We sell small flying toys under our own brand and have them made under contract. For next season we need a palm-sized quadcopter with a built-in video camera, for beginners indoors and in calm air outside. The transmitter and USB charger exist already and are not part of this request.

1. Volume: 60,000 craft a year, delivered assembled.
2. With its propellers on, in any position, it fits a tray 140 x 140 mm and 40 mm deep.
3. Flying mass is under 50 g.
4. It hovers for seven minutes on one charge with the camera recording.
5. Total lift is at least 1.4 times the weight at the cell's nominal voltage.
6. It records 1280 x 720 video, looking ahead, with no part of the craft in the picture. The customer changes the microSD card without tools.
7. The battery comes out by hand for charging. Our charger takes one 3.7 V lithium cell, charges it to 4.2 V, and has a two-pole connector with its poles 2.0 mm apart. Packs vary by up to 0.4 mm either way in length and thickness.
8. It flies from our four-channel 2.4 GHz transmitter, out to 80 m in the open.
9. It survives hard landings, upright or upside down, taken as 10 N up or down at each corner.
10. The rotors stop if the radio link is lost or if one of them is blocked.
11. The customer can replace a propeller without opening the body, and can tell which one goes where.
12. The pilot can tell nose from tail, at dusk too.
13. No wires show from above. Our repair bench can change a motor with a screwdriver and no soldering.

---

**Four rotors in a 140 mm tray**

The tray and the camera settle the layout together. Two rotors in a row, with 12 mm between their discs, can be at most (140 - 12) / 2 = 64 mm across. I take 56 mm propellers on a 68 mm square. They sweep 68 + 56 = 124 mm, which leaves 8 mm a side in the tray.

The alternative is a plus, with one arm straight ahead. Laid diagonally it fits the same tray, but it puts a motor leg in front of the lens. In the X, the front legs stand about 77 degrees off the lens axis.

Gearing would pay with a large, slow propeller, and the tray rules that out. Each propeller therefore sits directly on its motor shaft. Rotors on the same diagonal turn the same way, so their reaction torques cancel.

**Lift, current and minutes**

I budget 42 g, so each rotor carries 10.5 g in hover. I estimate 17,600 rpm and 0.61 mN m for that. A 7 x 20 mm coreless motor at 12,500 rpm/V gives 0.76 mN m an amp, so hover draws 0.61 / 0.76 = 0.8 A in the winding. Its rated torque is 0.9 mN m.

At full throttle the cell sags from 3.7 to about 3.2 V, and the motor reaches about 21,900 rpm at 1.24 A. Lift goes with speed squared, so the margin is (21.9 / 17.6)² = 1.55. The torque there is 1.24 x 0.76 = 0.94 mN m, slightly over the rating, and on a fresh cell it is 0.61 x (23 / 17.6)² = 1.04 mN m, so full throttle is for bursts. Nothing limits them yet: the controller's program must, to a time still to be had from the motor's maker.

An 8.5 mm motor would lift more. Scaled by its section, it weighs 3.3 x (8.5 / 7)² = 4.9 g. Four of them bring the craft to about 48 g before the larger cell and sleeves they need, which leaves almost nothing under 50 g.

In hover the switches chop the supply to about 2.3 V at each motor, so the four take 4 x 0.8 x 2.3 / 3.6 = 2.0 A from the cell. With the camera and flight board the craft draws about 2.4 A. Seven minutes take 2.4 x 7 / 60 = 0.28 Ah, so I choose a 300 mAh cell of 8.2 g. Rated at 25 C, it can give 7.5 A against 5.3 A at full throttle. Seven minutes use 93 % of it, which is tight.

**Arms that are closed boxes**

A landing puts 10 N on a foot, 48 mm from the centre. The arm is worst loaded about 30 mm out, where the moment is 10 x 18 = 180 N mm. One open lower frame with a loose canopy would leave a channel there 7.9 mm wide and 2.5 mm deep, with a 1 mm wall and, for a first estimate, square corners. Its second moment is about 4.6 mm⁴, so it would see about 65 MPa, and ABS yields near 40.

So I split the whole body at mid-height into two shells, and each arm becomes a hollow box. Even if the halves slide on each other, their second moments add up to about 19.5 mm⁴, and the stress falls to about 23 MPa. The motor leads run inside.

A screw at each end of every arm holds the halves together. The upper bosses stand as spigots in the lower shell. At the tips their seats are slots along the arms, with 0.1 mm of play across and 0.4 mm along. They centre the shells on each other even if the two have shrunk differently. The seats at the roots are loose all round.

Both shells are injection moulded in black ABS, which suits 60,000 a year and thin curved skins. The outer skin leans 2.5 degrees. The windows are placed so that the mould halves shut on each other, mostly along edges leaning 3 degrees, and neither shell needs a slide.

**Holding a 7 mm can without splitting its sleeve**

Each motor stands in a slotted cage of the lower shell, its end cap on a ledge. A sleeve of the upper shell closes over it. The bore is 7.2 mm, and four small ribs near the top bring it to 6.8 mm. The ribs crush, so the 0.9 mm wall with its two cooling windows isn't forced open. A lip above the can stops it from leaving upward.

The propellers are polypropylene, which bends in a crash where a stiffer plastic would snap. The bore is 0.98 mm on a 1.0 mm shaft, 3.3 mm deep. A 1 mm gap under the hub takes a small fork, supplied in the pack, that levers the propeller off. Raised pips mark the clockwise propellers and the undersides of their arms. The nose pair is black and the tail pair white. A white lamp under each front arm and a red one under each rear arm serve at dusk.

**Cell in the middle, camera below**

The cell is the heaviest single item, so it lies within 1 mm of the centre, in a bay under the flight board. It slides in from the tail. A separate door would be one more piece to lose, so the bay's floor carries its own latch: a tongue 16 mm long and 1.15 mm thick with a 2.2 mm hook. Pushing it down strains the root by 1.5 x 1.15 x 2.2 / 16² = 1.5 %. ABS yields at about 2 %, and every charge repeats the bend, so the latch's life isn't shown. It must be cycled before release, and made longer if it cracks or stays bent. Foam pads at the front and on top take up the variation between packs, and two eaves stop the cell's end from rising off the hook.

The camera, its board and the card sit in their own moulded ABS housing under the nose, fixed by four screws. They can then be built and tested as a unit, and the card goes in through a notch in the side. The housing clears the ground by 2.2 mm.

**Boards and leads**

The flight board is FR4, 0.8 mm thick. It carries the controller, the gyro and accelerometer, the radio and four motor switches. A 31 mm wire, a quarter wave at 2.4 GHz, runs under the canopy's ridge. A shunt under each switch lets the controller see a blocked rotor: at full throttle that motor draws about 3 A, against 1.24 A when it turns, and the cut-off there is 2 A. Fixed at 2 A, it would barely trip in hover, where a blocked motor draws about 2 A and a turning one 0.8 A, and never at less throttle. So it falls with the throttle, to 2 x 2.3 / 3.6 = 1.3 A in hover.

A rotor at rest draws as much as a blocked one, until at about 1,500 rad/s it passes below the cut-off. I estimate its inertia at 6 x 10⁻⁸ kg m² and the mean torque at 1.9 mN m, so that takes 6 x 10⁻⁸ x 1,500 / 0.0019 = 0.05 s. The controller therefore waits 0.2 s before it stops all four, which spares starts and brisk climbs. A blocked winding warms by about 14 °C in that time. Unless the controller drives them, pull-downs hold the switches open.

Each motor's two leads turn in the foot, rise in a duct beside the can, and run along the arm between pairs of pins that keep them off the seam. They end in plugs. The battery plug has its poles 2.0 mm apart and carries 9 A.

**Assembly and repair**

Except for the battery, everything wired is fitted to the open lower shell: foam, camera housing, flight board, lamps, then the motors one at a time. The motor, lamp and camera plugs go in while in sight. The upper shell is a lid that no lead ties. Eight screws from below close it, and the card, cell and propellers follow. To change a motor, the bench pulls all four propellers, which would hold the upper shell down, takes out those eight screws, holds the motors down by their shafts while the shell lifts off them, and unplugs the motor.

**Check against the brief**

1. Volume: moulding, die cutting and ordinary board assembly suit 60,000 a year. Met.
2. Tray: 124 mm square and 36.2 mm high. Met.
3. Mass: 42 g by estimate. Met, to be confirmed on the scales.
4. Seven minutes: to be tested. If it falls short, a larger cell, with a bay to fit it, is the first change, and it takes some of the lift margin.
5. Lift: 1.55 by estimate. To be tested.
6. Video: 1280 x 720 from the module, and the card changes by hand. The front propeller tips pass about 27 degrees above the lens axis, so a clear picture depends on the lens's view. To be tested.
7. Battery: the plug's poles are 2.0 mm apart as asked, and foam and hook cover the 0.4 mm either way: the 3 mm pads are squeezed to between 1.8 and 2.6 mm. The lithium polymer cell takes the charge to 4.2 V. The latch is still to be cycled, and the plug's fit is open, since other types share that pitch: is your charger's connector a BT2.0? If not, the plug and its socket must change.
8. Range: to be tested. Control from your transmitter isn't shown either: the radio and the controller's program must follow its protocol, which I need from you.
9. Landings: the arms hold at about 23 MPa, against a yield near 40. Upside down, the craft lands on its hubs, and 10 N on the 0.7 mm flat of a shaft end is 26 MPa, near what polypropylene bears. The bore may dent. The slotted legs are also open to sideways knocks. To be tested. If they fail, the hub needs a steel disc over the shaft's end, and the legs need wider struts.
10. Rotor stop: the circuit is there, and the cut-off is settled at 2 A times the throttle for 0.2 s. Not met yet, since the controller's program is separate work and no part of the model. The model's notes still give a fixed 2 A for 50 ms and must be corrected. Before release the program must apply this cut-off and also stop all four rotors when the link is lost. Both must be tested, with rotors blocked at low throttle, and with starts and brisk climbs that must not trip the cut-off.
11. Propellers: colours and pips tell which goes where. Changing them is to be tested, with the fork from the pack. Being only pushed on, they can slip or come off in a crash. One that has slipped may grip too weakly to fly, and a propeller thrown off at speed can hit an eye, so this is not met yet. Before release a trial must find the bore that grips the shaft firmly enough neither to slip nor to come off in a crash, even after the plastic has relaxed. The fork will then need a harder push, so the trial must also show that a customer can still change the propeller without pulling the shaft out of the motor's winding. The model still has the 0.98 mm bore, and the fork isn't in it yet.
12. Nose and tail: met in daylight by the propeller colours. At dusk the arm lamps shine down and two red ones shine up near the tail, so the view from the side is to be tested.
13. Wires and repair: no wires show from above, and no soldering is needed. The bench needs the propeller fork besides its screwdriver, and ribs already crushed may grip a new motor less firmly, so the repair is to be tested. The fork is one tool more than you allow, which misses the request as it stands: may the bench use it?

design.py (build123d, millimetres) builds the pieces and their assembly, and ends with product, the parts list, where each made piece names the folder of its shop programs. Its other words: bodies: what moves as one, the first standing still; joins: how the copies of a body hold; joints: a tree, each at 0 in the pose drawn; flexible: thin and springy; cables: drawn only; order: each copy with the way it comes from, and how far; show: about six seconds of the product at work; limbs: a latch, tab or flap that bends as part of its piece; yearly: how many are made in a year; spec: the ratings, loads, sizes and flows of such a product; drives: what moves each axis; balances: it walks, flies, swims or balances. Part 1 of 2:

FILE: design.py
"""Palm-sized camera quadcopter: two moulded shells, a camera housing, four coreless motors and two boards."""
import math
from bisect import bisect
from functools import cache
from itertools import accumulate

from build123d import *


# ---- Axes. The blunt end, with the camera and the black propellers, is the nose: it flies toward -y. The pointed end is the tail.
# Heights of the shells and of all inside them count from the seam.
SEAM = 20  # the joint between the shells, over the floor
MOTOR_PITCH = 68
MOTOR_R = MOTOR_PITCH / math.sqrt(2)
# corner: side in x, side in y, spin seen from above (1 anticlockwise), angle of the blades
ROTORS = {"white left": (-1, 1, -1, 51), "white right": (1, 1, 1, 129), "black right": (1, -1, -1, 29), "black left": (-1, -1, 1, 153)}

# ---- Skin
WALL = 1.0
DRAFT = 1.0
SHUT_OFF = 3  # the lean of a window's edges, along which the halves of the mould shut on each other
ROOT_R = 0.5  # where bay, housing seat and cages leave the belly, and round the bay's floor
PLAY = 0.2  # between a moulding and what lies loose in it
SKIN_DRAFT = 2.5
SKIRT = 0.3  # each loft runs this far past the seam, and is trimmed there
# hull: y, half width, height at the band's edge, depth, half width of the band, rise of the ridge, fullness
HULL = [(-29.2, 1.6, 0.6, 0.5, 0.8, 0.05, 2.4), (-29, 4.4, 2, 1.3, 2, 0.1, 2.6), (-28.5, 6.8, 3.6, 2, 3, 0.2, 2.8), (-28, 8, 4.5, 2.4, 3.5, 0.3, 3),
        (-27, 9.6, 5.7, 2.8, 3.9, 0.4, 3), (-26, 10.5, 6.4, 3, 4, 0.5, 3), (-24, 11.8, 7.3, 3, 4.1, 0.6, 2.8), (-20, 13.6, 8.6, 3, 4.2, 0.7, 2.6),
        (-16, 14.7, 9.6, 3, 4.3, 0.8, 2.3), (-8, 15.9, 10.6, 4.4, 4.5, 0.8, 2.3), (0, 16.5, 11, 5, 4.6, 0.8, 2.3), (4, 16.6, 11, 5, 4.7, 0.8, 2.3),
        (10, 16.4, 10.5, 4.4, 4.9, 0.9, 2.3), (15, 15.6, 9.4, 3.4, 5.2, 1, 2.4), (19, 13.9, 7.9, 3, 5.5, 1, 2.4), (22, 11.8, 6.2, 3, 5.7, 1.1, 2.4),
        (24, 9.2, 4.8, 2.9, 5.6, 1.1, 2.6), (26, 5.6, 3.9, 2.7, 3.9, 0.8, 3), (27.5, 2.9, 3.2, 2.4, 1.8, 0.5, 3.1),
        (28.4, 1.2, 2.6, 2, 0.6, 0.2, 3.2), (28.85, 0.35, 2.1, 1.6, 0.15, 0.05, 3.2)]
# arms, along the diagonal: distance from the centre, width toward the hull's end and toward its flank, height, depth, fullness on those two sides
POD = [(38, 3.1, 3, 3, 2.6, 2.3, 2.3), (40, 3.2, 3.1, 3, 2.7, 2.2, 2.2), (42, 3.8, 3.7, 3.1, 3, 2.1, 2.1), (44, 4.8, 4.7, 3.3, 3.4, 2.1, 2.1),
       (46, 5.7, 5.7, 3.4, 3.7, 2.1, 2.1), (48, 6.1, 6.1, 3.4, 3.8, 2.1, 2.1), (50, 6.1, 6.1, 3.4, 3.8, 2.1, 2.1), (52, 5.6, 5.6, 3.4, 3.6, 2.2, 2.2),
       (54, 4.7, 4.7, 3.1, 3.2, 2.3, 2.3), (55.5, 3.6, 3.6, 2.6, 2.7, 2.4, 2.4), (56.5, 2.4, 2.4, 1.9, 1.9, 2.4, 2.4), (57, 1.3, 1.3, 1, 1, 2.3, 2.3),
       (57.15, 0.4, 0.4, 0.2, 0.2, 2.2, 2.2)]
TAIL_ARM = [(14, 11, 6, 6, 2.4, 2.8, 2.3), (18, 11.5, 4.7, 5.7, 2.4, 3, 2.3), (20, 11.4, 4, 5.4, 2.4, 3, 2.3), (22, 10.5, 3.6, 5, 2.4, 3, 2.3),
            (24, 8.8, 3.3, 4.7, 2.4, 3, 2.3), (26, 7, 3.2, 4.3, 2.5, 2.9, 2.3), (28, 5.7, 3.1, 4, 2.5, 2.8, 2.3), (30, 4.8, 3.1, 3.7, 2.5, 2.6, 2.3),
            (32, 4.1, 3.1, 3.4, 2.5, 2.5, 2.3), (34, 3.6, 3, 3.2, 2.5, 2.4, 2.3), (36, 3.2, 3, 3.1, 2.5, 2.3, 2.3), *POD]
NOSE_ARM = [(13, 9, 6.3, 6.6, 2.4, 3, 2.2), (18, 11, 4.8, 6.4, 2.4, 3.2, 2.2), (20, 11.6, 4.1, 6, 2.4, 3.3, 2.2), (22, 11.8, 3.6, 5.5, 2.4, 3.3, 2.2),
            (24, 11.2, 3.2, 5, 2.4, 3.3, 2.2), (26, 9.4, 3, 4.4, 2.5, 3.2, 2.2), (28, 7.3, 2.9, 4, 2.5, 3, 2.2), (30, 5.9, 2.9, 3.6, 2.5, 2.8, 2.2),
            (32, 4.9, 2.9, 3.3, 2.5, 2.6, 2.2), (34, 4.1, 2.9, 3.1, 2.5, 2.5, 2.2), (36, 3.5, 2.9, 3, 2.5, 2.4, 2.2), *POD]
BELLY_FULLNESS = 3  # like the depths of hull and arms
BLEND = 4  # arms into the hull
BELLY_BLEND = 2  # the nose's arms into the belly

# ---- Canopy: x, y, half width and height of the crest on the ridge, of the raised ribs and of the rims of the eyes
CREST = [(0, -25.5, 0.12, 0.03), (0, -23.5, 0.2, 0.2), (0, 0, 0.2, 0.2), (0, 24, 0.2, 0.2), (0, 26.5, 0.12, 0.03)]
RIB = [(8.6, -15.3, 0.15, 0.1), (8.6, -14.8, 0.45, 0.45), (8.6, -12, 0.55, 0.6), (8.5, -5, 0.7, 0.7), (8.4, 2, 0.8, 0.8), (8.3, 8, 0.85, 0.8), (8.1, 12, 0.8, 0.8),
       (7.5, 14.3, 0.7, 0.7), (6.3, 15.4, 0.55, 0.55), (5.2, 15.7, 0.35, 0.35), (4.5, 15.8, 0.15, 0.1)]
EYE_RIM = [(8.6, 1.9, 0.2, 0.15), (9.4, 3, 0.3, 0.35), (10.5, 4.9, 0.35, 0.4), (11.6, 7.5, 0.4, 0.45), (12.2, 10.4, 0.4, 0.45), (12, 13, 0.4, 0.45),
           (11, 14.9, 0.4, 0.45), (9.2, 15.7, 0.35, 0.4), (7.6, 15.7, 0.3, 0.3), (6.3, 15.5, 0.2, 0.15)]
EYE_X, EYE_Y, EYE_D = 10.2, 12.7, 1.4

# ---- Motor: coreless, 7 x 20, 1 mm shaft
MOTOR_D, MOTOR_L, SHAFT_D, SHAFT_OUT = 7, 20, 1, 6
MOTOR_TOP = 6.8
MOTOR_BASE = MOTOR_TOP - MOTOR_L
CAN_WALL, CAP_FLANGE, CAP_H = 0.3, 0.6, 3
TUBE_D, TUBE_FROM, NECK_H, BUSH_D, BUSH_L = 2.6, 5, 0.8, 2, 1.5
MAGNET_D, MAGNET_L, CUP_D, CUP_WALL, CUP_L = 5.2, 13.4, 6.1, 0.3, 14.6
COMMUTATOR_D, BRUSH_D, BRUSH_Z, SHAFT_FROM = 1.5, 0.2, 2, 0.9

# ---- Sleeves over the pods, and cages under them
SLEEVE_D, SLEEVE_H, COLLAR_D, COLLAR_H, COLLAR_BORE = 9, 7.8, 7.6, 8.5, 5.6  # the sleeve's wall is 0.9 at least
SLEEVE_FOOT_D, SLEEVE_BLEND = 9.8, 1.5
SOCKET_D, SOCKET_TOP, GRIP_D = MOTOR_D + 0.2, MOTOR_TOP + PLAY, MOTOR_D - 0.2  # four crush ribs grip the can
CRUSH_RIB_D, CRUSH_RIB_Z, CRUSH_RIB_LEAD = 0.4, MOTOR_TOP - 1, 0.6  # slim and short, so that the ribs give way and the slotted sleeve doesn't
PORT_W, PORT_H = 2.9, 6.4
CAGE_D, KNEE_Z, KNEE_R, FOOT_D, FOOT_H = 9, -17, 2, 2.6, 1.4
CAGE_BORE, LEDGE_D = SOCKET_D, 5.8  # the end cap stands on a ledge
SLOT_W, SLOT_TOP, STIRRUP_W = 3, -4.8, 3.8
DUCT_W, DUCT_R, DUCT_FLOOR, DUCT_WALL = 2.2, 4.4, -16, 0.9  # way of the motor's leads
FORKS_R, FORK_GAP, FORK_D, FORK_H = (31, 41), 1.5, 0.9, 1.2  # pairs of pins keep the leads off the seam
PIP_D, PIP_H, ARM_PIP_R, BLADE_PIP_R = 1.2, 0.3, 31, 5  # pips under the clockwise propellers and under their arms

# ---- Propeller: radius, leading edge, trailing edge, thickness
PROP_Z = 12.2  # the plane of the blades
PROP_PITCH = 28
BLADE = [(1.2, 1.4, 1.4, 1.1), (3, 2.1, 2, 1.1), (5, 2.8, 2.5, 1), (7, 3.3, 3, 0.95), (9, 3.7, 3.4, 0.9), (12, 4.1, 3.7, 0.85), (15, 4.2, 3.9, 0.85), (18, 4.1, 3.9, 0.85),
         (21, 3.8, 3.6, 0.8), (24, 3.1, 3, 0.8), (26, 2.4, 2.3, 0.8), (27, 1.8, 1.7, 0.8), (27.7, 1.05, 1, 0.8), (28, 0.45, 0.45, 0.75)]
BLADE_EDGE, CAMBER, ROOT_ANGLE = 0.55, 0.04, 30
HUB_D, HUB_ABOVE, DOME_D, HUB_TOP = 4, 1.4, 3.1, 4
HUB_GAP = 1  # over the collar, for the fork that levers a propeller off
HUB_BELOW = PROP_Z - COLLAR_H - HUB_GAP
PROP_BORE, PROP_BORE_TOP = 0.98, MOTOR_TOP + SHAFT_OUT - PROP_Z  # held within 0.01 by its ground core pin
PROP_GATE_D = 0.8  # a flat on the dome for the gate

# ---- Screws, 1.4 x 4, thread-forming. Each boss of the upper shell stands as a spigot in a seat of the lower one.
# The seats at the arms' tips are slots along the arms: they centre the shells on each other, however each has shrunk. Those at the roots are clear all round.
SCREW_D, SCREW_L, HEAD_D, HEAD_H = 1.4, 4, 2.7, 1.16
PILOT_D, CLEAR_D, BOSS_D, WELL_D, TIP_ROOM = 1.1, 1.6, 3, 3, 0.55
SHELL_SCREW_X, SHELL_SCREW_Y, POD_SCREW_R, POD_BOSS_D = 17.2, 20.4, 54.4, 3.6  # at the root and at the tip of each arm
SHELL_SCREW_Z, POD_SCREW_Z, WELL_FLOOR = -1.4, -2.2, 0.8
SPIGOT_PLAY, SPIGOT_FLOAT = 0.1, 0.4  # across a slot; along it, and in a round seat
SHELL_CLEAR_D = 1.8  # ISO 273 coarse

# ---- Battery (type 702030: 32 long with its protection circuit) and its bay, which takes cells of 31.5 to 32.5 by 6.5 to 7.5
CELL_W, CELL_L, CELL_H, CELL_Z = 20, 32, 7, -10.9
PAD_W, PAD_L, PAD_R, PAD_T, PAD_SQUEEZED = 12, 6, 1, 3, 2.2
BAY_W, BAY_WALL, BAY_FRONT, BAY_MOUTH = 20.5, 1.15, -17.5, 17.3
BAY_BOTTOM = CELL_Z - BAY_WALL
CELL_Y = BAY_FRONT + PAD_SQUEEZED + CELL_L / 2
CELL_END = CELL_Y + CELL_L / 2
NOTCH_X, NOTCH_Y, NOTCH_Z = 9.8, 6.7, -4  # the walls stop short of the mouth, so that two fingers can grip the cell
STRAP_Y, STRAP_L, STRAP_TILT = -9, 7, 8  # the roof's pad slopes, so that the cell meets its face and not its edge
STRAP_Z = CELL_Z + CELL_H + PAD_SQUEEZED + 0.05
EAVE_X, EAVE_Y, EAVE_W, EAVE_L, EAVE_Z, EAVE_T = 8.8, 15, 5.2, 6, -3.2, 1.3  # two eaves keep the cell's end from rising off its latch
# The latch is a tongue of the floor with a square hook behind the cell. About 3 N push it down, at a strain under 1.7 %.
LATCH_W, LATCH_L, LATCH_SLIT, HOOK_H, HOOK_LAND, HOOK_RAMP, RAMP_ANGLE = 10, 16, 1, 2.2, 0.5, 1.8, 40
LATCH_ROOT, LATCH_TIP = CELL_END - LATCH_L, CELL_END + HOOK_LAND + HOOK_RAMP

# ---- Camera housing
HOUSING_FACE, HOUSING_TOP, HOUSING_BOTTOM, FACE_W, FACE_R = -27, -3.4, -17.8, 16.4, 3.6
HOUSING_W, HOUSING_WAIST, HOUSING_END, END_R, HOUSING_R = 20, -12, 11, 2.5, 2.2
CHIN_Z, CHIN_Y, CHIN_W, JAW_ANGLE = -11, -21.8, 10, 28
WINDOW_W, WINDOW_H = 7, 5.8  # the width at half its height
LUG_D, LUG_T = 3.6, 1
FACE_LUG_X, FACE_LUG_Y = 10.3, -22.2
BAY_LUG_X, BAY_LUG_Y = 12.6, 4.5
LENS_Z, LENS_Y, BEZEL_W, BEZEL_L, LENS_D = -6.6, -26.4, 3.4, 1.3, 2.2
HOLDER_W, HOLDER_L, BARREL_L, CRADLE_T, CRADLE_H = 6, 3, 0.6, 1.7, 5
NEST_RIB_D, NEST_GRIP = 0.6, 0.04  # six crush ribs aim the lens's holder, and glue keeps it
CARD_Y, CARD_NOTCH_X = -1.5, 7.8  # the card goes in from the side, where wall and floor are cut back for a fingertip
LATCH_ROOM = 1.8  # a notch in the rim under the latch
LEAD_HOLE_W, LEAD_HOLE_L, LEAD_HOLE_X, LEAD_HOLE_Y = 6.6, 2.8, 3, -20.3  # passes the camera's plug

# ---- Boards
BOARD_T = 0.8
FLIGHT_Z, FLIGHT_W, FLIGHT_WAIST, TONGUE_W = 2.8, 23, 13.2, 18.4
FLIGHT_TOP = FLIGHT_Z + BOARD_T
FLIGHT_NOSE, FLIGHT_HIP, FLIGHT_TAIL, TAIL_W = -18.3, 21, 24.4, 5
POSTS, POST_FLOORS = [(0, -10.3), (-7, 19.8), (7, 19.8)], (-1, -2, -2)  # on the strap, and beside the battery's socket
FLIGHT_RESTS, REST_D = [(side * 8.5, -10.3) for side in (-1, 1)], 1.6
CAMERA_Z, CAMERA_W, CAMERA_NOSE, CAMERA_TAIL, CAMERA_NOSE_W = -14.35, 17.3, -20.5, 9.4, 15
CAMERA_TOP = CAMERA_Z + BOARD_T
CAMERA_POSTS, CAMERA_RESTS = [(-5.6, -18.7), (6.6, 7.6)], [(-6.6, 7.6), (6.7, -18)]
STATUS_X, STATUS_Y, STATUS_HOLE_D = 2.2, 7.8, 1.2  # lamps for ready and recording

# ---- Connectors: Molex Pico-EZmate 78171 and 78172, JST SUR, BT2.0, Hirose FH12-18S and DM3AT, microSD
PICO_PITCH, PICO_ENDS, PICO_L, PICO_H, PICO_MATED, PLUG_GRIP = 1.2, 3, 4.5, 1.4, 1.65, 0.04
MOTOR_MOUTH_X, MOTOR_SOCKET_Y, CAMERA_MOUTH_Y, FLEX_SOCKET_Y = 8.8, 15.4, -17.7, -16.9
SUR_PITCH, SUR_W, SUR_L, SUR_H, SUR_DEEP, SUR_OUT, LAMP_MOUTH_X, LAMP_SOCKET_Y = 0.8, 3.8, 2.7, 1.75, 1.6, 1.2, 9, 3.2
POWER_PITCH, POWER_W, POWER_L, POWER_H, POWER_DEEP, POWER_OUT, POWER_Y = 2, 5.6, 3.4, 6, 4.8, 7.5, 22  # the plug with the sleeve over its joints
FLEX_SOCKET_W, FLEX_SOCKET_L, FLEX_SOCKET_H, FLEX_W, FLEX_NECK, FLEX_T, FLEX_DEEP = 12.2, 5.7, 2, 9.5, 4, 0.3, 3
CARD_W, CARD_L, CARD_T, CARD_OUT, CARD_MOUTH = 11, 15, 0.8, 1.6, 8.14
CARD_SOCKET_W, CARD_SOCKET_L, CARD_SOCKET_H = 13.85, 15.95, 1.68

# ---- Lamps, 1.8 mm LEDs with cropped legs, each in a pocket of its lower arm, and the leads
LAMP_D, LAMP_H, LAMP_BASE_L, LAMP_BASE_W, LAMP_BASE_H = 1.8, 3, 3.3, 2.4, 1.4
LAMP_R, LAMP_Z, LEG_W, LEG_L, LEG_PITCH = 36, 0, 0.5, 1.2, 2.54
MOTOR_WIRE, LAMP_WIRE, CAMERA_WIRE, CELL_WIRE = 0.7, 0.4, 0.6, 1.3  # AWG 28, 36, 30 and 22, over thin-walled insulation
AERIAL_AT, AERIAL_L = (2.4, 17.6), 31  # a quarter wave of wire
PAD_PITCH, CAMERA_LEAD_X, CAMERA_LEAD_Y = 1.2, 4.2, -19.5

UP = (Align.CENTER, Align.CENTER, Align.MIN)
tan = lambda degrees: math.tan(math.radians(degrees))
pair = lambda x, y, z=0: [(-x, y, z), (x, y, z)]
four = lambda x, y, z=0: pair(x, y, z) + pair(x, -y, z)
CORNERS = [(sx, sy) for sx, sy, _, _ in ROTORS.values()]


def on_arm(sx, sy, r, aside=0.0, z=0.0):
    """A point on an arm: r along its diagonal, and so far aside toward the hull's flank."""
    return sx * (r + aside) / math.sqrt(2), sy * (r - aside) / math.sqrt(2), z


# ======== Lofting the skin
def even(rows, count):
    """Rows at even steps, on curves that pass through the given ones without overshooting."""
    steps = [math.hypot(b[0] - a[0], max(abs(v - u) for u, v in zip(a[1:4], b[1:4]))) for a, b in zip(rows, rows[1:])]
    rates = [[(v - u) / h for u, v in zip(a, b)] for a, b, h in zip(rows, rows[1:], steps)]
    slopes = [rates[0], *([2 * p * q / (p + q) if p * q > 0 else 0 for p, q in zip(a, b)] for a, b in zip(rates, rates[1:])), rates[-1]]
    out = []
    for i in range(count):
        s, k = i * sum(steps) / (count - 1), 0
        while k < len(steps) - 1 and s > steps[k]:
            s, k = s - steps[k], k + 1
        t, h = s / steps[k], steps[k]
        out.append([(1 + 2 * t) * (1 - t) ** 2 * a + t * (1 - t) ** 2 * h * p + t * t * (3 - 2 * t) * b + t * t * (t - 1) * h * q
                    for a, b, p, q in zip(rows[k], rows[k + 1], slopes[k], slopes[k + 1])])
    return out


def inside(rows, sizes, start, end):
    """The rows of the room behind a wall: the first sizes of each row drawn in by WALL, from start to end."""
    fine = even(rows, 400)
    drawn_in = lambda at, i: min(r[i] - math.sqrt(WALL ** 2 - (r[0] - at) ** 2) for r in fine if abs(r[0] - at) < WALL)
    return [[r[0], *(drawn_in(r[0], i) for i in range(1, sizes + 1)), *r[sizes + 1:]] for r in fine[::8] if start <= r[0] <= end]


def flank(half, high, fullness, stop=0.0, count=6):
    """Points from the rim at x = half up to x = stop on a drafted superellipse, and the tangents at both ends."""
    high += SKIRT
    lean = min(tan(SKIN_DRAFT) * high, 0.3 * half)
    top, power = math.acos((stop / (half - lean)) ** (fullness / 2)), 2 / fullness
    rise = [(math.sin(top * k / 300) ** power, max(math.cos(top * k / 300), 0) ** power) for k in range(301)]
    fine = [Vector((half - lean * up) * out, high * up / rise[-1][0] - SKIRT) for up, out in rise]
    run = [0, *accumulate((b - a).length for a, b in zip(fine, fine[1:]))]
    spots = [(bisect(run, s := run[-1] * k / count) - 1, s) for k in range(1, count)]
    points = [fine[0], *(fine[i] + (fine[i + 1] - fine[i]) * ((s - run[i]) / (run[i + 1] - run[i])) for i, s in spots), fine[-1]]
    return points, [way.normalized() * (run[-1] / count) for way in (Vector(-lean, high), fine[-1] - fine[-2])]


def flipped(points):
    return [Vector(-p.X, p.Y) for p in points[::-1]]


def curve(points, ways):
    return Edge.make_spline(points, ways, parameters=list(range(len(points))), scale=False)


def arch(left, right, high, fullness=(BELLY_FULLNESS, BELLY_FULLNESS)):
    """A round-backed section that stands on the seam."""
    (a, a_ways), (b, b_ways) = flank(right, high, fullness[1]), flank(left, high, fullness[0])
    points = a + flipped(b)[1:]
    return Face(Wire([curve(points, [a_ways[0], -flipped(b_ways)[1]]), Edge.make_line(points[-1], points[0])]))


def canopy(half, high, band, ridge, fullness):
    """The canopy's section: two round flanks, and two flat bands that meet in the ridge."""
    points, ways = flank(half, high, fullness, band, 7)
    other, crest = flipped(points), Vector(0, high + ridge)
    return Face(Wire([curve(points, ways), Edge.make_line(points[-1], crest), Edge.make_line(crest, other[0]),
                      curve(other, [-way for way in flipped(ways)]), Edge.make_line(other[-1], points[0])]))


def lofted(sections, past=0.0):
    """A solid through the sections, trimmed at the seam, or so far past it."""
    with BuildPart() as part:
        loft(sections)
        split(bisect_by=Plane.XY.offset(-past))
    return part.part


@cache
def hull(upper, hollow):
    rows = even(inside(HULL, 3, -28.1, 26.6) if hollow else HULL, 36)
    return lofted([Plane.XZ.offset(-y) * (canopy(half, high, min(band, 0.7 * half), ridge, fullness) if upper else arch(half, half, deep))
                   for y, half, high, deep, band, ridge, fullness in rows], hollow * SKIRT / 2)


def arm(rows, upper, hollow):
    rows = even(inside(rows, 4, 0, 55.8) if hollow else rows, 36)
    across = Plane((0, 0, 0), x_dir=(1, -1, 0), z_dir=(-1, -1, 0))
    return lofted([across.offset(-r) * (arch(left, right, high, fullness) if upper else arch(left, right, deep))
                   for r, left, right, high, deep, *fullness in rows], hollow * SKIRT / 2)


@cache
def skin(upper, hollow=False):
    """Hull, arms and pods of one shell as a solid; with hollow, the room inside its wall."""
    body, arms = hull(upper, hollow), [arm(TAIL_ARM, upper, hollow), arm(NOSE_ARM, upper, hollow).mirror(Plane.XZ)]
    with BuildPart() as part:
        add(body)
        add(arms + [one.mirror(Plane.YZ) for one in arms])
        if upper and not hollow:
            fillet([e for e in part.edges() if abs(e.center().X) > 8 and 10 < abs(e.center().Y) < 25 and e.center().Z > 1], BLEND)
        elif not hollow:
            fillet([e for e in part.edges() if abs(e.center().X) > 8 and -25 < e.center().Y < -10 and e.center().Z > 1], BELLY_BLEND)
    return part.part if upper else part.part.mirror(Plane.XY)


def bead(rows, count=24):
    """A raised line on the canopy: arches lofted along a path that lies on it."""
    rows, sections = even(rows, count), []
    height = lambda x, y: max(p.Z for p, _ in hull(True, False).find_intersection_points(Axis((x, y, 0), (0, 0, 1))))
    for k, (x, y, half, high) in enumerate(rows):
        along = (Vector(rows[min(k + 1, len(rows) - 1)][:2]) - Vector(rows[max(k - 1, 0)][:2])).normalized()
        side = along.cross(Vector(0, 0, 1)) * half
        left, right = (Vector(p.X, p.Y, height(p.X, p.Y)) for p in (Vector(x, y) - side, Vector(x, y) + side))
        crest, sink = Vector(x, y, height(x, y) + high), Vector(0, 0, -0.6)
        points = [left - side * 0.25 + sink, left, crest, right, right + side * 0.25 + sink]
        sections.append(Face(Wire([Edge.make_spline(points, parameters=[0, 0.5, 1.5, 2.5, 3]), Edge.make_line(points[-1], points[0])])))
    with BuildPart() as part:
        loft(sections)
    return part.part


def turned(outline, rounded=()):
    with BuildPart() as part:
        with BuildSketch(Plane.XZ) as profile:
            Polygon(*outline, align=None)
            for r, z, radius in rounded:
                fillet(profile.vertices().sort_by_distance((r, z, 0))[0], radius)
        revolve(axis=Axis.Z)
    return part.part


def pin(d, start, end, draft=DRAFT):
    """A round boss or core pin along z: d across at start, and widening by its draft toward end."""
    return turned([(0, start), (d / 2, start), (d / 2 + tan(draft) * abs(end - start), end), (0, end)])


def pilot(mouth, floor, point=0.0):
    """The cored hole for a screw, with its lead-in, between two heights; its last stretch may be pointed like the screw."""
    r, way = PILOT_D / 2, math.copysign(1, floor - mouth)
    end = [(r - 0.02, floor - point * way), (0.2, floor)] if point else [(r - 0.02, floor)]
    return turned([(0, mouth - 0.3 * way), (r + 0.2, mouth - 0.3 * way), (r + 0.2, mouth), (r + 0.02, mouth + 0.25 * way), *end, (0, floor)])


def pad(width, length, start, end, radius=0.0, draft=DRAFT, end_draft=None):
    """A rectangular pad or core along z: width by length at start, and widening by its draft toward end; end_draft, if the ends of its length lean otherwise."""
    grow = [tan(lean) * abs(end - start) for lean in (draft, end_draft or draft)]
    with BuildPart() as part:
        for z, (wider, longer) in ((start, (0, 0)), (end, grow)):
            with BuildSketch(Plane.XY.offset(z)):
                RectangleRounded(width + 2 * wider, length + 2 * longer, radius + wider) if radius else Rectangle(width + 2 * wider, length + 2 * longer)
        loft(ruled=True)
    return part.part


# ======== Upper shell
@cache
def upper_outside():
    """The upper shell before it is hollowed: skin, motor sleeves blended into the pods, crest, ribs and rims of the eyes."""
    body, crest, lines = skin(True), bead(CREST, 40), [bead(RIB), bead(EYE_RIM)]
    r, collar = SLEEVE_D / 2, COLLAR_D / 2
    sleeve = turned([(0, 1), (SLEEVE_FOOT_D / 2, 1), (r, SLEEVE_H), (collar + 0.05, SLEEVE_H), (collar, COLLAR_H), (0, COLLAR_H)],
                    [(r, SLEEVE_H, 0.45), (collar, COLLAR_H, 0.4)])
    with BuildPart() as part:
        add(body)
        with PolarLocations(MOTOR_R, 4, 45):
            add(sleeve)
        fillet([e for e in part.edges(Select.NEW) if e.bounding_box().max.Z < PORT_H], SLEEVE_BLEND)
        add(crest)
        for line in lines:
            add([line, line.mirror(Plane.YZ)])
    return part.part


@cache
def upper_openings():
    """The holes of the eyes and the bores of the collars."""
    eye, bore = pin(EYE_D, 5.5, 12), pin(COLLAR_BORE, SOCKET_TOP, COLLAR_H + 1)
    with BuildPart() as part:
        with Locations(pair(EYE_X, EYE_Y)):
            add(eye)
        with PolarLocations(MOTOR_R, 4, 45):
            add(bore)
    return part.part


def shell_screws():
    """The screws at the arms' roots and at their tips: the height at which the heads bear, and the places."""
    return [(SHELL_SCREW_Z, four(SHELL_SCREW_X, SHELL_SCREW_Y)), (POD_SCREW_Z, [on_arm(sx, sy, POD_SCREW_R) for sx, sy in CORNERS])]


def shell_pilots():
    return [pilot(head + WELL_FLOOR, head + SCREW_L + TIP_ROOM, 0.6) for head, _ in shell_screws()]


@cache
def upper_room():
    """The hollow of the upper shell, with the motors' sockets and ports, less its bosses."""
    room, r = skin(True, True), SOCKET_D / 2
    socket = turned([(0, 0.5), (r + 0.6, 0.5), (r + tan(0.6) * (SOCKET_TOP - 3), 3), (r, SOCKET_TOP), (0, SOCKET_TOP)])
    rib_r, rib_foot = CRUSH_RIB_D / 2, CRUSH_RIB_Z - CRUSH_RIB_LEAD
    crush_rib = turned([(0, rib_foot), (0.05, rib_foot), (rib_r, CRUSH_RIB_Z), (rib_r, SOCKET_TOP + 0.5), (0, SOCKET_TOP + 0.5)])
    port = pad(PORT_W, SLEEVE_D + 0.4, PORT_H, -0.1, draft=SHUT_OFF)
    boss, pod_boss, (root_pilot, pod_pilot) = pin(BOSS_D, SHELL_SCREW_Z + WELL_FLOOR, 5), pin(POD_BOSS_D, -1, 4), shell_pilots()
    with BuildPart() as part:
        add(room)
        with GridLocations(MOTOR_PITCH, MOTOR_PITCH, 2, 2):
            add(socket)
            add(port)
            with PolarLocations((GRIP_D + CRUSH_RIB_D) / 2, 4, 45):
                add(crush_rib, mode=Mode.SUBTRACT)
        with PolarLocations(POD_SCREW_R, 4, 45):
            add(pod_boss, mode=Mode.SUBTRACT)
            add(pod_pilot)
        with Locations(four(SHELL_SCREW_X, SHELL_SCREW_Y)):
            add(boss, mode=Mode.SUBTRACT)
            add(root_pilot)
    return part.part


@cache
def upper_stubs():
    """What stands out under the seam: the ends of the screw bosses, as spigots."""
    spigots, pilots = [pin(BOSS_D, head + WELL_FLOOR, 0) for head, _ in shell_screws()], shell_pilots()
    with BuildPart() as part:
        for (_, places), spigot, hole in zip(shell_screws(), spigots, pilots):
            with Locations(places):
                add(spigot)
                add(hole, mode=Mode.SUBTRACT)
    return part.part


@cache
def make_upper_shell():
    outside, room, openings, stubs = upper_outside(), upper_room(), upper_openings(), upper_stubs()
    with BuildPart() as part:
        add(outside)
        add(room, mode=Mode.SUBTRACT)
        add(openings, mode=Mode.SUBTRACT)
        add(stubs)
    return part.part


# ======== Lower shell
def housing_plan(inset=0.0):
    """The camera housing seen from above, at its rim."""
    face, waist = FACE_W / 2 - inset, HOUSING_W / 2 - inset
    side = [(face, HOUSING_FACE + inset), (waist, HOUSING_WAIST), (waist, HOUSING_END - inset)]
    with BuildSketch() as plan:
        Polygon(*side, *[(-x, y) for x, y in side[::-1]], align=None)
        ends = plan.vertices().group_by(Axis.Y)
        fillet(ends[0], FACE_R - inset)
        fillet(plan.vertices().group_by(Axis.Y)[-1], END_R - inset)
        fillet(plan.vertices().filter_by_position(Axis.Y, HOUSING_WAIST - 1, HOUSING_WAIST + 1), 30 - inset)
    return plan.sketch


def under_strap(width, length, over, bottom, end_draft=None):
    """A drafted block across the bay, with a top that slopes like the strap and lies so far over its underside."""
    block = pad(width, length, 1, bottom, draft=0.6, end_draft=end_draft)
    with BuildPart() as part:
        with Locations((0, STRAP_Y)):
            add(block)
        split(bisect_by=Plane((0, STRAP_Y, STRAP_Z), z_dir=(0, -tan(STRAP_TILT), 1)).offset(over), keep=Keep.BOTTOM)
    return part.part


def latch():
    """The tongue behind the bay's floor, with its hook and ramp."""
    top, start = CELL_Z + HOOK_H, HOUSING_END - 1
    plan = pad(LATCH_W, 2 * (LATCH_TIP - start), BAY_BOTTOM, top + 0.1, 1, -DRAFT)
    with BuildPart() as part:
        with BuildSketch(Plane.YZ) as side:
            Polygon((start, BAY_BOTTOM), (LATCH_TIP + 1, BAY_BOTTOM), (LATCH_TIP + 1, top - tan(RAMP_ANGLE) * (HOOK_RAMP + 1)), (CELL_END + HOOK_LAND, top),
                    (CELL_END + tan(0.6) * HOOK_H, top), (CELL_END, CELL_Z), (start, CELL_Z), align=None)
            fillet(side.vertices().sort_by_distance((CELL_END, CELL_Z, 0))[0], 0.5)
        extrude(amount=LATCH_W, both=True)
        with Locations((0, start)):
            add(plan, mode=Mode.INTERSECT)
    return part.part


def bay_block():
    """The battery bay from outside, with the seat and the two rear bosses for the camera housing."""
    plan, front = housing_plan(), BAY_FRONT - BAY_WALL
    bay, boss = pad(BAY_W + 2 * BAY_WALL, HOUSING_END - front, BAY_BOTTOM, -1.5, 1), pin(BOSS_D + 0.2, BAY_BOTTOM, -1.5)
    with BuildPart() as part:
        extrude(Pos(Z=HOUSING_TOP) * plan, amount=2.6, taper=-DRAFT)
        split(bisect_by=Plane.XZ.offset(-front - 0.6))
        with Locations((0, (HOUSING_END + front) / 2)):
            add(bay)
        with Locations(pair(BAY_LUG_X, BAY_LUG_Y)):
            add(boss)
        fillet([e for e in part.edges(Select.NEW) if e.bounding_box().size.Z > 1], ROOT_R + 0.1)
    return part.part


@cache
def lower_outside():
    """The lower shell before it is hollowed: skin, cages, battery bay, and the seat and bosses for the camera housing."""
    body, bay, r, foot = skin(False), bay_block(), CAGE_D / 2, FOOT_D / 2
    knee, ankle, toe = (r, KNEE_Z), (foot + 0.1, FOOT_H - SEAM), (foot, -SEAM)
    cage = turned([(0, -1), (r + tan(0.6) * (-1 - KNEE_Z), -1), knee, ankle, toe, (0, -SEAM)], [(*knee, KNEE_R), (*ankle, 0.4), (*toe, 0.9)])
    duct = pad(DUCT_R + DUCT_WALL, DUCT_W + 2 * DUCT_WALL, DUCT_FLOOR - DUCT_WALL, -1.2, 1.3, 0.6)
    leg, face_boss, tongue = cage + Pos(-(DUCT_R + DUCT_WALL) / 2, 0) * duct, pin(LUG_D, HOUSING_TOP, -1), latch()
    pip = pin(PIP_D - 0.4, -2.5 - PIP_H, -2, 30)
    with BuildPart() as part:
        add(body)
        add(bay)
        fillet(part.edges(Select.NEW), ROOT_R)
        add(tongue)
        with PolarLocations(MOTOR_R, 4, 45):
            add(leg)
        fillet(part.edges(Select.NEW), ROOT_R)
        with Locations(pair(FACE_LUG_X, FACE_LUG_Y)):
            add(face_boss)
        with Locations([on_arm(sx, sy, ARM_PIP_R) for sx, sy, spin, _ in ROTORS.values() if spin < 0]):
            add(pip)
    return part.part


@cache
def lower_openings():
    """What opens downward: the cages' slots, the window under the strap, the latch's slits, the room under the eaves, the finger notches, screw wells and pilots."""
    reach, lean = 5, tan(SHUT_OFF) * (SLOT_TOP + SEAM + 1)
    slot = pad(SLOT_W, reach, SLOT_TOP, -SEAM - 1, draft=SHUT_OFF)
    window = under_strap(BAY_W + 0.3, STRAP_L + 0.3, 0, BAY_BOTTOM - 1, SHUT_OFF)
    slit = pad(LATCH_SLIT, LATCH_L, CELL_Z + 0.2, BAY_BOTTOM - 0.2, 0.45)
    wells = [(turned([(0, -5), (WELL_D / 2 + 0.05, -5), (WELL_D / 2, head), (SHELL_CLEAR_D / 2, head), (SHELL_CLEAR_D / 2, head + WELL_FLOOR), (0, head + WELL_FLOOR)]), places)
             for head, places in shell_screws()]
    hole, notch = pilot(0, SCREW_L + TIP_ROOM - LUG_T), pad(reach, 2 * reach, NOTCH_Z, BAY_BOTTOM - 1, draft=SHUT_OFF)
    under_eave = pad(EAVE_W - 0.4, EAVE_L, EAVE_Z, CELL_Z - 0.3, draft=SHUT_OFF)
    with BuildPart() as part:
        with PolarLocations(MOTOR_R, 4, 45):
            with GridLocations(0, STIRRUP_W + reach + 2 * lean, 1, 2):
                add(slot)
        add(window)
        with Locations(pair((LATCH_W + LATCH_SLIT) / 2 - 0.1, LATCH_ROOT + LATCH_L / 2)):
            add(slit)
        with Locations(pair(EAVE_X - 0.5, EAVE_Y - 0.3)):
            add(under_eave)
        with Locations(pair(NOTCH_X + reach / 2, NOTCH_Y + reach)):
            add(notch)
        for well, places in wells:
            with Locations(places):
                add(well)
        with Locations(pair(FACE_LUG_X, FACE_LUG_Y, HOUSING_TOP) + pair(BAY_LUG_X, BAY_LUG_Y, BAY_BOTTOM)):
            add(hole)
    return part.part


def board_posts(bottom):
    """The flight board's posts, with their holes, and its rests, from that height up."""
    post, rest, holes = pin(BOSS_D, FLIGHT_Z, bottom), pin(REST_D, FLIGHT_Z, bottom), [pilot(FLIGHT_Z, floor) for floor in POST_FLOORS]
    with BuildPart() as part:
        with Locations(POSTS):
            add(post)
        with Locations(FLIGHT_RESTS):
            add(rest)
        for place, hole in zip(POSTS, holes):
            with Locations(place):
                add(hole, mode=Mode.SUBTRACT)
    return part.part


def forks():
    """Two pins astride the leads, at two places in each arm."""
    prong = turned([(0, 0), (FORK_D / 2 + 0.03, 0), (FORK_D / 2, FORK_H), (0, FORK_H)], [(FORK_D / 2, FORK_H, 0.3)])
    with BuildPart() as part:
        with Locations([on_arm(sx, sy, r, side * (FORK_GAP + FORK_D) / 2) for sx, sy in CORNERS for r in FORKS_R for side in (-1, 1)]):
            add(prong)
    return part.part


def trough():
    """The room for the cell, rounded at its floor and in its front corners, and leaning at its open end."""
    block = pad(BAY_W, BAY_MOUTH + 1 - BAY_FRONT, CELL_Z, -0.5, draft=0.6)
    with BuildPart() as part:
        with Locations((0, (BAY_MOUTH + 1 + BAY_FRONT) / 2)):
            add(block)
        fillet([e for e in part.edges() if e.center().Z < -1 and e.center().Y < BAY_MOUTH], ROOT_R)
        split(bisect_by=Plane((0, BAY_MOUTH, EAVE_Z), z_dir=(0, -1, tan(SHUT_OFF))))
    return part.part


def spigot_seat(head, across):
    """The seat for a spigot, with its lead-in: round, or a slot along x if it has less play across."""
    with BuildPart() as part:
        for z, more in ((head + WELL_FLOOR, 0), (-0.2, 0.04), (0.15, 0.7)):
            with BuildSketch(Plane.XY.offset(z)):
                length, width = BOSS_D + SPIGOT_FLOAT + more, BOSS_D + across + more
                SlotOverall(length, width) if width < length else Circle(width / 2)
        loft(ruled=True)
    return part.part


@cache
def lower_room():
    """The hollow of the lower shell, with the cages' bores and ducts, the battery's trough and the lamps' pockets, less bosses, posts, ribs, strap and eaves."""
    room, r, ledge = skin(False, True), CAGE_BORE / 2, LEDGE_D / 2
    knee = (ledge - 0.1, KNEE_Z + 0.2)
    bore = turned([(0, -0.5), (r + 0.6, -0.5), (r + tan(0.6) * (-3 - MOTOR_BASE), -3), (r, MOTOR_BASE), (ledge, MOTOR_BASE), knee,
                   (0.55, FOOT_H + 0.7 - SEAM), (0.5, WALL - SEAM), (0, WALL - SEAM)], [(*knee, 1)])
    duct = pad(DUCT_R, DUCT_W, DUCT_FLOOR, -0.7, 0.4, 0.6)
    cell_room, tongue = trough(), latch()
    over_latch = pad(LATCH_W + 0.2, 2 * (LATCH_TIP + 0.1 - CELL_END), CELL_Z, -0.45, 1.1, SHUT_OFF)
    strap, posts = under_strap(BAY_W + 2 * BAY_WALL, STRAP_L, WALL, CELL_Z - 0.5), board_posts(-3.5)
    eave = pad(EAVE_W, EAVE_L, EAVE_Z + EAVE_T, CELL_Z - 0.5)
    plug_way, lead_hole = pad(POWER_L + 2 * PLAY, POWER_W + 2 * PLAY, -4, -0.4, draft=SHUT_OFF), pad(LEAD_HOLE_W, LEAD_HOLE_L, HOUSING_TOP - 0.5, -0.5, 0.6)
    well_boss, face_boss = pin(WELL_D + 2 * 0.9, 1, -4, 0.6), pin(BOSS_D, 0.9, -4)
    root_seat, tip_seat = spigot_seat(SHELL_SCREW_Z, SPIGOT_FLOAT), spigot_seat(POD_SCREW_Z, SPIGOT_PLAY)
    fork_rib, lamp_block = pad(FORK_D + 0.1, 9, 0, -2.2), pad(LAMP_BASE_L + 2, 7, -0.5, -2.2)
    lamp_pocket = pad(LAMP_BASE_L + PLAY, LAMP_BASE_W + PLAY, LAMP_Z - LAMP_BASE_H, -0.3, 0.3, 3)
    lamp_hole, post_core = pin(LAMP_D + 0.1, -3, -1, 0.6), pin(PILOT_D, BAY_BOTTOM + SCREW_L + TIP_ROOM, -1)
    with BuildPart() as part:
        add(room)
        with PolarLocations(MOTOR_R, 4, 45):
            add(bore)
            with Locations((-DUCT_R / 2, 0)):
                add(duct)
        add(cell_room)
        with Locations((0, CELL_END)):
            add(over_latch)
        add([tongue, strap], mode=Mode.SUBTRACT)
        add(posts, mode=Mode.SUBTRACT)
        with Locations(pair(EAVE_X, EAVE_Y)):
            add(eave, mode=Mode.SUBTRACT)
        with Locations((0, POWER_Y)):
            add(plug_way)
        with Locations((LEAD_HOLE_X, LEAD_HOLE_Y)):
            add(lead_hole)
        with Locations(four(SHELL_SCREW_X, SHELL_SCREW_Y)):
            add(well_boss, mode=Mode.SUBTRACT)
            add(root_seat)
        with PolarLocations(POD_SCREW_R, 4, 45):
            add(well_boss, mode=Mode.SUBTRACT)
            add(tip_seat)
        with Locations(pair(FACE_LUG_X, FACE_LUG_Y)):
            add(face_boss, mode=Mode.SUBTRACT)
        with Locations(pair(BAY_LUG_X, BAY_LUG_Y)):
            add(post_core)
        for along in FORKS_R:
            with PolarLocations(along, 4, 45):
                add(fork_rib, mode=Mode.SUBTRACT)
        with PolarLocations(LAMP_R, 4, 45):
            add(lamp_block, mode=Mode.SUBTRACT)
            add(lamp_pocket)
            add(lamp_hole)
    return part.part


@cache
def lower_stubs():
    """What stands out over the seam: the tops of the bosses for the camera housing, the flight board's posts and the forks."""
    boss, posts, prongs = pin(BOSS_D, 0.9, 0), board_posts(0), forks()
    with BuildPart() as part:
        with Locations(pair(FACE_LUG_X, FACE_LUG_Y)):
            add(boss)
        add([posts, prongs])
    return part.part


@cache
def make_lower_shell():
    outside, room, openings, stubs = lower_outside(), lower_room(), lower_openings(), lower_stubs()
    with BuildPart() as part:
        add(outside)
        add(room, mode=Mode.SUBTRACT)
        add(stubs)
        add(openings, mode=Mode.SUBTRACT)
    return part.part


# ======== Camera housing
def housing_body(inset, top):
    """A drafted tub with a chin that slopes down and falls away to each side, and a rounded bottom."""
    plan, bottom = housing_plan(inset), HOUSING_BOTTOM + inset
    chin = Plane((0, HOUSING_FACE, CHIN_Z), x_dir=(1, 0, 0), z_dir=(0, CHIN_Z - HOUSING_BOTTOM, CHIN_Y - HOUSING_FACE))
    jaws = [Plane(chin.origin + Vector(side * CHIN_W / 2, 0, 0), z_dir=chin.z_dir - Vector(side * tan(JAW_ANGLE), 0, 0)) for side in (-1, 1)]
    with BuildPart() as part:
        extrude(Pos(Z=top) * plan, amount=bottom - top, taper=DRAFT)
        for slope in (chin, *jaws):
            split(bisect_by=slope.offset(inset))
        fillet({e for face in part.faces() if face.normal_at().Z < -0.3 for e in face.edges()}, HOUSING_R - inset - 0.4)
    return part.part


@cache
def housing_parting():
    """All that lies over the housing's stepped rim, which follows the seat and the battery bay."""
    step, far = BAY_FRONT - BAY_WALL - 0.1, 60
    with BuildPart() as part:
        with BuildSketch(Plane.YZ):
            Polygon((-far, HOUSING_TOP), (step - tan(3) * (HOUSING_TOP - BAY_BOTTOM), HOUSING_TOP), (step, BAY_BOTTOM), (far, BAY_BOTTOM), (far, far), (-far, far), align=None)
        extrude(amount=far, both=True)
    return part.part


@cache
def housing_outside():
    """The housing before it is hollowed, with its four lugs."""
    body, above = housing_body(0, HOUSING_TOP + 1), housing_parting()
    with BuildPart() as part:
        add(body)
        add(above, mode=Mode.SUBTRACT)
        for x, y, z in ((FACE_LUG_X, FACE_LUG_Y, HOUSING_TOP), (BAY_LUG_X, BAY_LUG_Y, BAY_BOTTOM)):
            with BuildSketch(Plane.XY.offset(z)):
                with Locations((0, y)):
                    SlotCenterToCenter(2 * x, LUG_D)
            extrude(amount=-LUG_T, taper=DRAFT)
    return part.part


@cache
def housing_room():
    """The hollow of the housing, with its window, the notch under the latch and holes for lamps and screws, less the lens's cradle and the board's posts."""
    room, holder_y, floor = housing_body(WALL, HOUSING_TOP + 1), LENS_Y + BEZEL_L + HOLDER_L / 2, LENS_Z - HOLDER_W / 2
    window = pad(WINDOW_W - tan(SHUT_OFF) * WINDOW_H, 3, HOUSING_TOP - WINDOW_H, HOUSING_TOP + 0.5, draft=SHUT_OFF)
    latch_notch = pad(LATCH_W + 2 * PLAY, 3, BAY_BOTTOM - LATCH_ROOM, HOUSING_TOP, draft=3)
    cradle = pad(CRADLE_T, HOLDER_L + PLAY + 2 * 0.95, floor + CRADLE_H, HOUSING_BOTTOM, draft=0.6)
    nest, r = pad(HOLDER_W + PLAY, HOLDER_L + PLAY, floor, HOUSING_TOP, draft=0.6), NEST_RIB_D / 2
    rib = turned([(0, floor - 0.2), (r, floor - 0.2), (r, floor + CRADLE_H - 0.8), (0.1, floor + CRADLE_H - 0.1), (0, floor + CRADLE_H - 0.1)])
    post, rest, hole = pin(BOSS_D, CAMERA_Z, HOUSING_BOTTOM), pin(REST_D, CAMERA_Z, HOUSING_BOTTOM), pin(CLEAR_D, -LUG_T - 0.3, 0.5, 0)
    lamp_hole, post_pilot = pin(STATUS_HOLE_D, HOUSING_BOTTOM - 0.3, CAMERA_Z), pilot(CAMERA_Z, HOUSING_BOTTOM - 0.3)
    with BuildPart() as part:
        add(room)
        with Locations((0, HOUSING_FACE - 0.1)):
            add(window)
        with Locations(pair((HOLDER_W + PLAY) / 2 + 0.1, holder_y)):
            add(cradle, mode=Mode.SUBTRACT)
        with Locations((0, holder_y)):
            add(nest)
            with Locations(pair(HOLDER_W / 2 + r - NEST_GRIP, 0) + four(HOLDER_W / 2 - 0.35, HOLDER_L / 2 + r - NEST_GRIP)):
                add(rib, mode=Mode.SUBTRACT)
        with Locations((0, HOUSING_END - 1)):
            add(latch_notch)
        with Locations(pair(STATUS_X, STATUS_Y)):
            add(lamp_hole)
        with Locations(CAMERA_RESTS):
            add(rest, mode=Mode.SUBTRACT)
        with Locations(CAMERA_POSTS):
            add(post, mode=Mode.SUBTRACT)
            add(post_pilot)
        with Locations(pair(FACE_LUG_X, FACE_LUG_Y, HOUSING_TOP) + pair(BAY_LUG_X, BAY_LUG_Y, BAY_BOTTOM)):
            add(hole)
    return part.part


@cache
def card_notch():
    """Open to the side and downward, for the card and the fingertip that pushes it."""
    reach = 4
    notch = pad(reach, CARD_W + 1.2, CAMERA_TOP, HOUSING_BOTTOM - 1, 0.6, 3)
    with BuildPart() as part:
        with Locations((CARD_NOTCH_X + reach / 2, CARD_Y)):
            add(notch)
    return part.part


@cache
def make_camera_housing():
    outside, room, notch = housing_outside(), housing_room(), card_notch()
    with BuildPart() as part:
        add(outside)
        add(room, mode=Mode.SUBTRACT)
        add(notch, mode=Mode.SUBTRACT)
    return part.part


# ======== Propellers
def blade_slope(r):
    """The rise of the chord at radius r: that of the pitch, eased off toward the hub."""
    return 1 / math.hypot(2 * math.pi * r / PROP_PITCH, 1 / tan(ROOT_ANGLE) * math.exp(-r / 12))


def blade_line(r, lead, trail, spin):
    """Points (y, z) on the camber line at radius r, from the trailing to the leading edge."""
    ys = [(k / 6, k / 6 * (lead + trail) - trail) for k in range(7)]
    return [Vector(spin * y, y * blade_slope(r) + CAMBER * (lead + trail) * (4 * t * (1 - t) - 1)) for t, y in ys]


def blade_section(r, lead, trail, thick, spin):
    """A cambered aerofoil with a land at each edge."""
    line, upright = blade_line(r, lead, trail, spin), math.hypot(1, blade_slope(r))
    halves = [Vector(0, upright * (BLADE_EDGE + (thick - BLADE_EDGE) * full) / 2) for full in (0, 0.7, 0.92, 1, 1, 0.85, 0)]
    top, bottom = [p + h for p, h in zip(line, halves)], [p - h for p, h in zip(line, halves)][::-1]
    steps = list(range(7))
    return Plane.YZ.offset(r) * Face(Wire([Edge.make_spline(top, parameters=steps), Edge.make_line(top[-1], bottom[0]),
                                           Edge.make_spline(bottom, parameters=steps), Edge.make_line(bottom[-1], top[0])]))


@cache
def propeller_outside(spin):
    sections = [blade_section(*row, spin) for row in even(BLADE, 24)]
    r, dome, band = HUB_D / 2, DOME_D / 2, 1.3
    hub = turned([(0, -HUB_BELOW), (r - 0.3, -HUB_BELOW), (r, -band), (r, band), (r - 0.05, HUB_ABOVE + 0.3), (dome, HUB_ABOVE + 0.6), (dome - 0.15, HUB_TOP), (0, HUB_TOP)],
                 [(dome - 0.15, HUB_TOP, dome - 0.15 - PROP_GATE_D / 2), (r - 0.05, HUB_ABOVE + 0.3, 0.4)])
    pip = pin(PIP_D - 0.4, -0.55 - PIP_H, -0.2, 25)
    with BuildPart() as part:
        blade = loft(sections)
        add(blade.rotate(Axis.Z, 180))
        add(hub)
        if spin < 0:
            with Locations(pair(BLADE_PIP_R, 0)):
                add(pip)
    return part.part


def propeller_bore():
    """Tight on the 1 mm shaft, with a lead-in."""
    r = PROP_BORE / 2
    return turned([(0, -HUB_BELOW), (r + 0.3, -HUB_BELOW), (r, 0.3 - HUB_BELOW), (r, PROP_BORE_TOP), (0, PROP_BORE_TOP)])


@cache
def propeller(spin):
    outside, bore = propeller_outside(spin), propeller_bore()
    with BuildPart() as part:
        add(outside)
        add(bore, mode=Mode.SUBTRACT)
    return part.part


def make_propeller_cw():
    return propeller(-1)


def make_propeller_ccw():
    return propeller(1)


# ======== Foam and boards
def make_foam_pad():
    with BuildPart() as part:
        with BuildSketch():
            RectangleRounded(PAD_W, PAD_L, PAD_R)
        extrude(amount=PAD_T)
    return part.part


def make_flight_board():
    wide, tongue = FLIGHT_W / 2, TONGUE_W / 2
    side = [(tongue, FLIGHT_NOSE), (tongue, -FLIGHT_WAIST), (wide, -FLIGHT_WAIST), (wide, FLIGHT_WAIST), (tongue, FLIGHT_WAIST), (tongue, FLIGHT_HIP), (TAIL_W / 2, FLIGHT_TAIL)]
    with BuildPart() as part:
        with BuildSketch() as outline:
            Polygon(*side, *[(-x, y) for x, y in side[::-1]], align=None)
            fillet(outline.vertices(), 0.6)
            with Locations(POSTS):
                Circle(CLEAR_D / 2, mode=Mode.SUBTRACT)
        extrude(amount=BOARD_T)
    return part.part


def make_camera_board():
    side = [(CAMERA_NOSE_W / 2, CAMERA_NOSE), (CAMERA_W / 2, HOUSING_WAIST + 1), (CAMERA_W / 2, CAMERA_TAIL)]
    with BuildPart() as part:
        with BuildSketch() as outline:
            Polygon(*side, *[(-x, y) for x, y in side[::-1]], align=None)
            fillet(outline.vertices(), 1)
            with Locations(CAMERA_POSTS):
                Circle(CLEAR_D / 2, mode=Mode.SUBTRACT)
        extrude(amount=BOARD_T)
    return part.part


# ======== Bought: the motor, from the face of its end cap
def ring(outer, bore, start, length):
    return turned([(bore / 2, start), (outer / 2, start), (outer / 2, start + length), (bore / 2, start + length)])

def make_motor_can():
    r, tube, bore, neck, under = MOTOR_D / 2, TUBE_D / 2, BUSH_D / 2, MOTOR_L + NECK_H, MOTOR_L - CAN_WALL
    return turned([(r, CAP_FLANGE), (r, MOTOR_L), (tube, MOTOR_L), (tube, neck), (bore, neck), (bore, TUBE_FROM), (tube, TUBE_FROM), (tube, under),
                   (r - CAN_WALL, under), (r - CAN_WALL, CAP_FLANGE)], [(r, MOTOR_L, 0.4)])


def make_motor_magnet():
    return ring(MAGNET_D, TUBE_D, TUBE_FROM + 0.2, MAGNET_L)


def make_motor_bush():
    return ring(BUSH_D, SHAFT_D + 0.03, 0, BUSH_L)


def make_motor_cap():
    """The end cap, with a wire brush on each side of the commutator."""
    r, spigot = MOTOR_D / 2, MOTOR_D / 2 - CAN_WALL
    cap = turned([(0, 0), (r, 0), (r, CAP_FLANGE), (spigot, CAP_FLANGE), (spigot, CAP_H), (spigot - 0.7, CAP_H), (spigot - 0.7, SHAFT_FROM), (0, SHAFT_FROM)])
    with BuildPart() as part:
        add(cap)
        with BuildSketch(Plane.YZ):
            with Locations(pair((COMMUTATOR_D + BRUSH_D) / 2 + 0.01, BRUSH_Z)):
                Circle(BRUSH_D / 2)
        extrude(amount=spigot - 0.5, both=True)
    return part.part


def make_motor_winding():
    """The cup winding on its hub, with the commutator."""
    r, bore, bars, hub = CUP_D / 2, SHAFT_D / 2, COMMUTATOR_D / 2, CAP_H + 0.4
    return turned([(bore, SHAFT_FROM + 0.3), (bars, SHAFT_FROM + 0.3), (bars, hub), (r, hub), (r, hub + CUP_L), (r - CUP_WALL, hub + CUP_L), (r - CUP_WALL, hub + 1),
                   (bars + 0.2, hub + 1), (bars + 0.2, TUBE_FROM - 0.05), (bore, TUBE_FROM - 0.05)])


def make_motor_shaft():
    with BuildPart() as part:
        with Locations((0, 0, SHAFT_FROM)):
            Cylinder(SHAFT_D / 2, MOTOR_L + SHAFT_OUT - SHAFT_FROM, align=UP)
        chamfer(part.edges().filter_by(GeomType.CIRCLE), 0.15)
    return part.part


# ======== Bought: cell, camera, lamps, screws and connectors
def make_battery():
    with BuildPart() as part:
        Box(CELL_W, CELL_L, CELL_H, align=UP)
        fillet(part.edges(), 1.2)
    return part.part


def make_camera_body():
    """Barrel and lens holder, from the front of the lens, looking ahead."""
    with BuildPart() as part:
        with Locations((0, BEZEL_L + HOLDER_L / 2, 0)):
            Box(HOLDER_W, HOLDER_L, HOLDER_W)
        chamfer(part.edges().filter_by(Axis.Y), 0.3)
        with BuildSketch(Plane.XZ.offset(-BEZEL_L)):
            Circle(LENS_D / 2)
        extrude(amount=BARREL_L)
    return part.part


def make_camera_bezel():
    with BuildPart() as part:
        with BuildSketch(Plane.XZ):
            RectangleRounded(BEZEL_W, BEZEL_W, 0.8)
            Circle(LENS_D / 2, mode=Mode.SUBTRACT)
        extrude(amount=-BEZEL_L)
    return part.part


def make_camera_lens():
    with BuildPart() as part:
        with BuildSketch(Plane.XZ):
            Circle(LENS_D / 2)
        extrude(amount=BARREL_L - BEZEL_L)
        fillet(part.edges().sort_by(Axis.Y)[0], 0.55)
    return part.part


def make_camera_flex():
    """Eighteen ways at 0.5 mm, from the back of the holder down round the board's edge into the socket."""
    start, mouth = BEZEL_L + HOLDER_L, FLEX_SOCKET_Y - LENS_Y
    drop, low, end = start + 1.2, CAMERA_Z - FLEX_SOCKET_H / 2 - LENS_Z, mouth + FLEX_DEEP
    with BuildPart() as part:
        with BuildSketch(Plane.YZ) as side:
            t = FLEX_T / 2
            Polygon((start, t), (drop + t, t), (drop + t, low + t), (end, low + t), (end, low - t), (drop - t, low - t), (drop - t, -t), (start, -t), align=None)
            for y, z, radius in ((drop + t, t, 1 + FLEX_T), (drop - t, -t, 1), (drop + t, low + t, 1), (drop - t, low - t, 1 + FLEX_T)):
                fillet(side.vertices().sort_by_distance((y, z, 0))[0], radius)
        extrude(amount=FLEX_W / 2, both=True)
        with BuildSketch():
            edge = [(FLEX_NECK / 2, start), (FLEX_NECK / 2, mouth - 1.4), (FLEX_W / 2, mouth - 0.4), (FLEX_W / 2, end)]
            Polygon(*edge, *[(-x, y) for x, y in edge[::-1]], align=None)
        extrude(amount=10, both=True, mode=Mode.INTERSECT)
    return part.part


def slotted(width, length, high, slot_w, slot_t, deep, slot_z):
    # A socket that stands on z = 0, with its mouth at y = 0, facing +y; without contacts and latch
    with BuildPart() as part:
        Box(width, length, high, align=(Align.CENTER, Align.MAX, Align.MIN))
        with Locations((0, 0, slot_z)):
            Box(slot_w, deep, slot_t - PLUG_GRIP, align=(Align.CENTER, Align.MAX, Align.CENTER), mode=Mode.SUBTRACT)
    return part.part


def make_flex_socket():
    return slotted(FLEX_SOCKET_W, FLEX_SOCKET_L, FLEX_SOCKET_H, FLEX_W, FLEX_T, FLEX_DEEP, FLEX_SOCKET_H / 2)


def make_card_socket():
    return slotted(CARD_SOCKET_W, CARD_SOCKET_L, CARD_SOCKET_H, CARD_W, CARD_T, CARD_L - CARD_OUT, CARD_SOCKET_H / 2)


def make_memory_card():
    with BuildPart() as part:
        with BuildSketch():
            Polygon((-CARD_W / 2, 0), (-CARD_W / 2, -CARD_L), (CARD_W / 2 - 1.3, -CARD_L), (CARD_W / 2 - 1.3, 5 - CARD_L), (CARD_W / 2, 6.3 - CARD_L), (CARD_W / 2, 0), align=None)
        extrude(amount=CARD_T / 2, both=True)
        fillet(part.edges().filter_by(Axis.Z).group_by(Axis.Y)[-1], 0.8)
    return part.part


def plug_nose(width, high, deep):
    # The keyed part of a plug, which lies in its socket, from the mouth at y = 0 toward -y; without contacts
    with BuildPart() as part:
        with BuildSketch(Plane.XZ):
            Rectangle(width - 1, high - 1.2)
            with Locations((0, (high - 1.2) / 2)):
                Rectangle(1, 0.6)
        extrude(amount=deep)
    return part.part


def socket(width, high, length, deep):
    nose = plug_nose(width, high, deep)
    with BuildPart() as part:
        Box(width, length, high, align=(Align.CENTER, Align.MAX, Align.CENTER))
        add(nose, mode=Mode.SUBTRACT)
    return part.part


def plug(width, high, out, deep):
    nose = plug_nose(width + PLUG_GRIP, high, deep)
    with BuildPart() as part:
        Box(width, out, high - 0.3, align=(Align.CENTER, Align.MIN, Align.CENTER))
        add(nose)
    return part.part
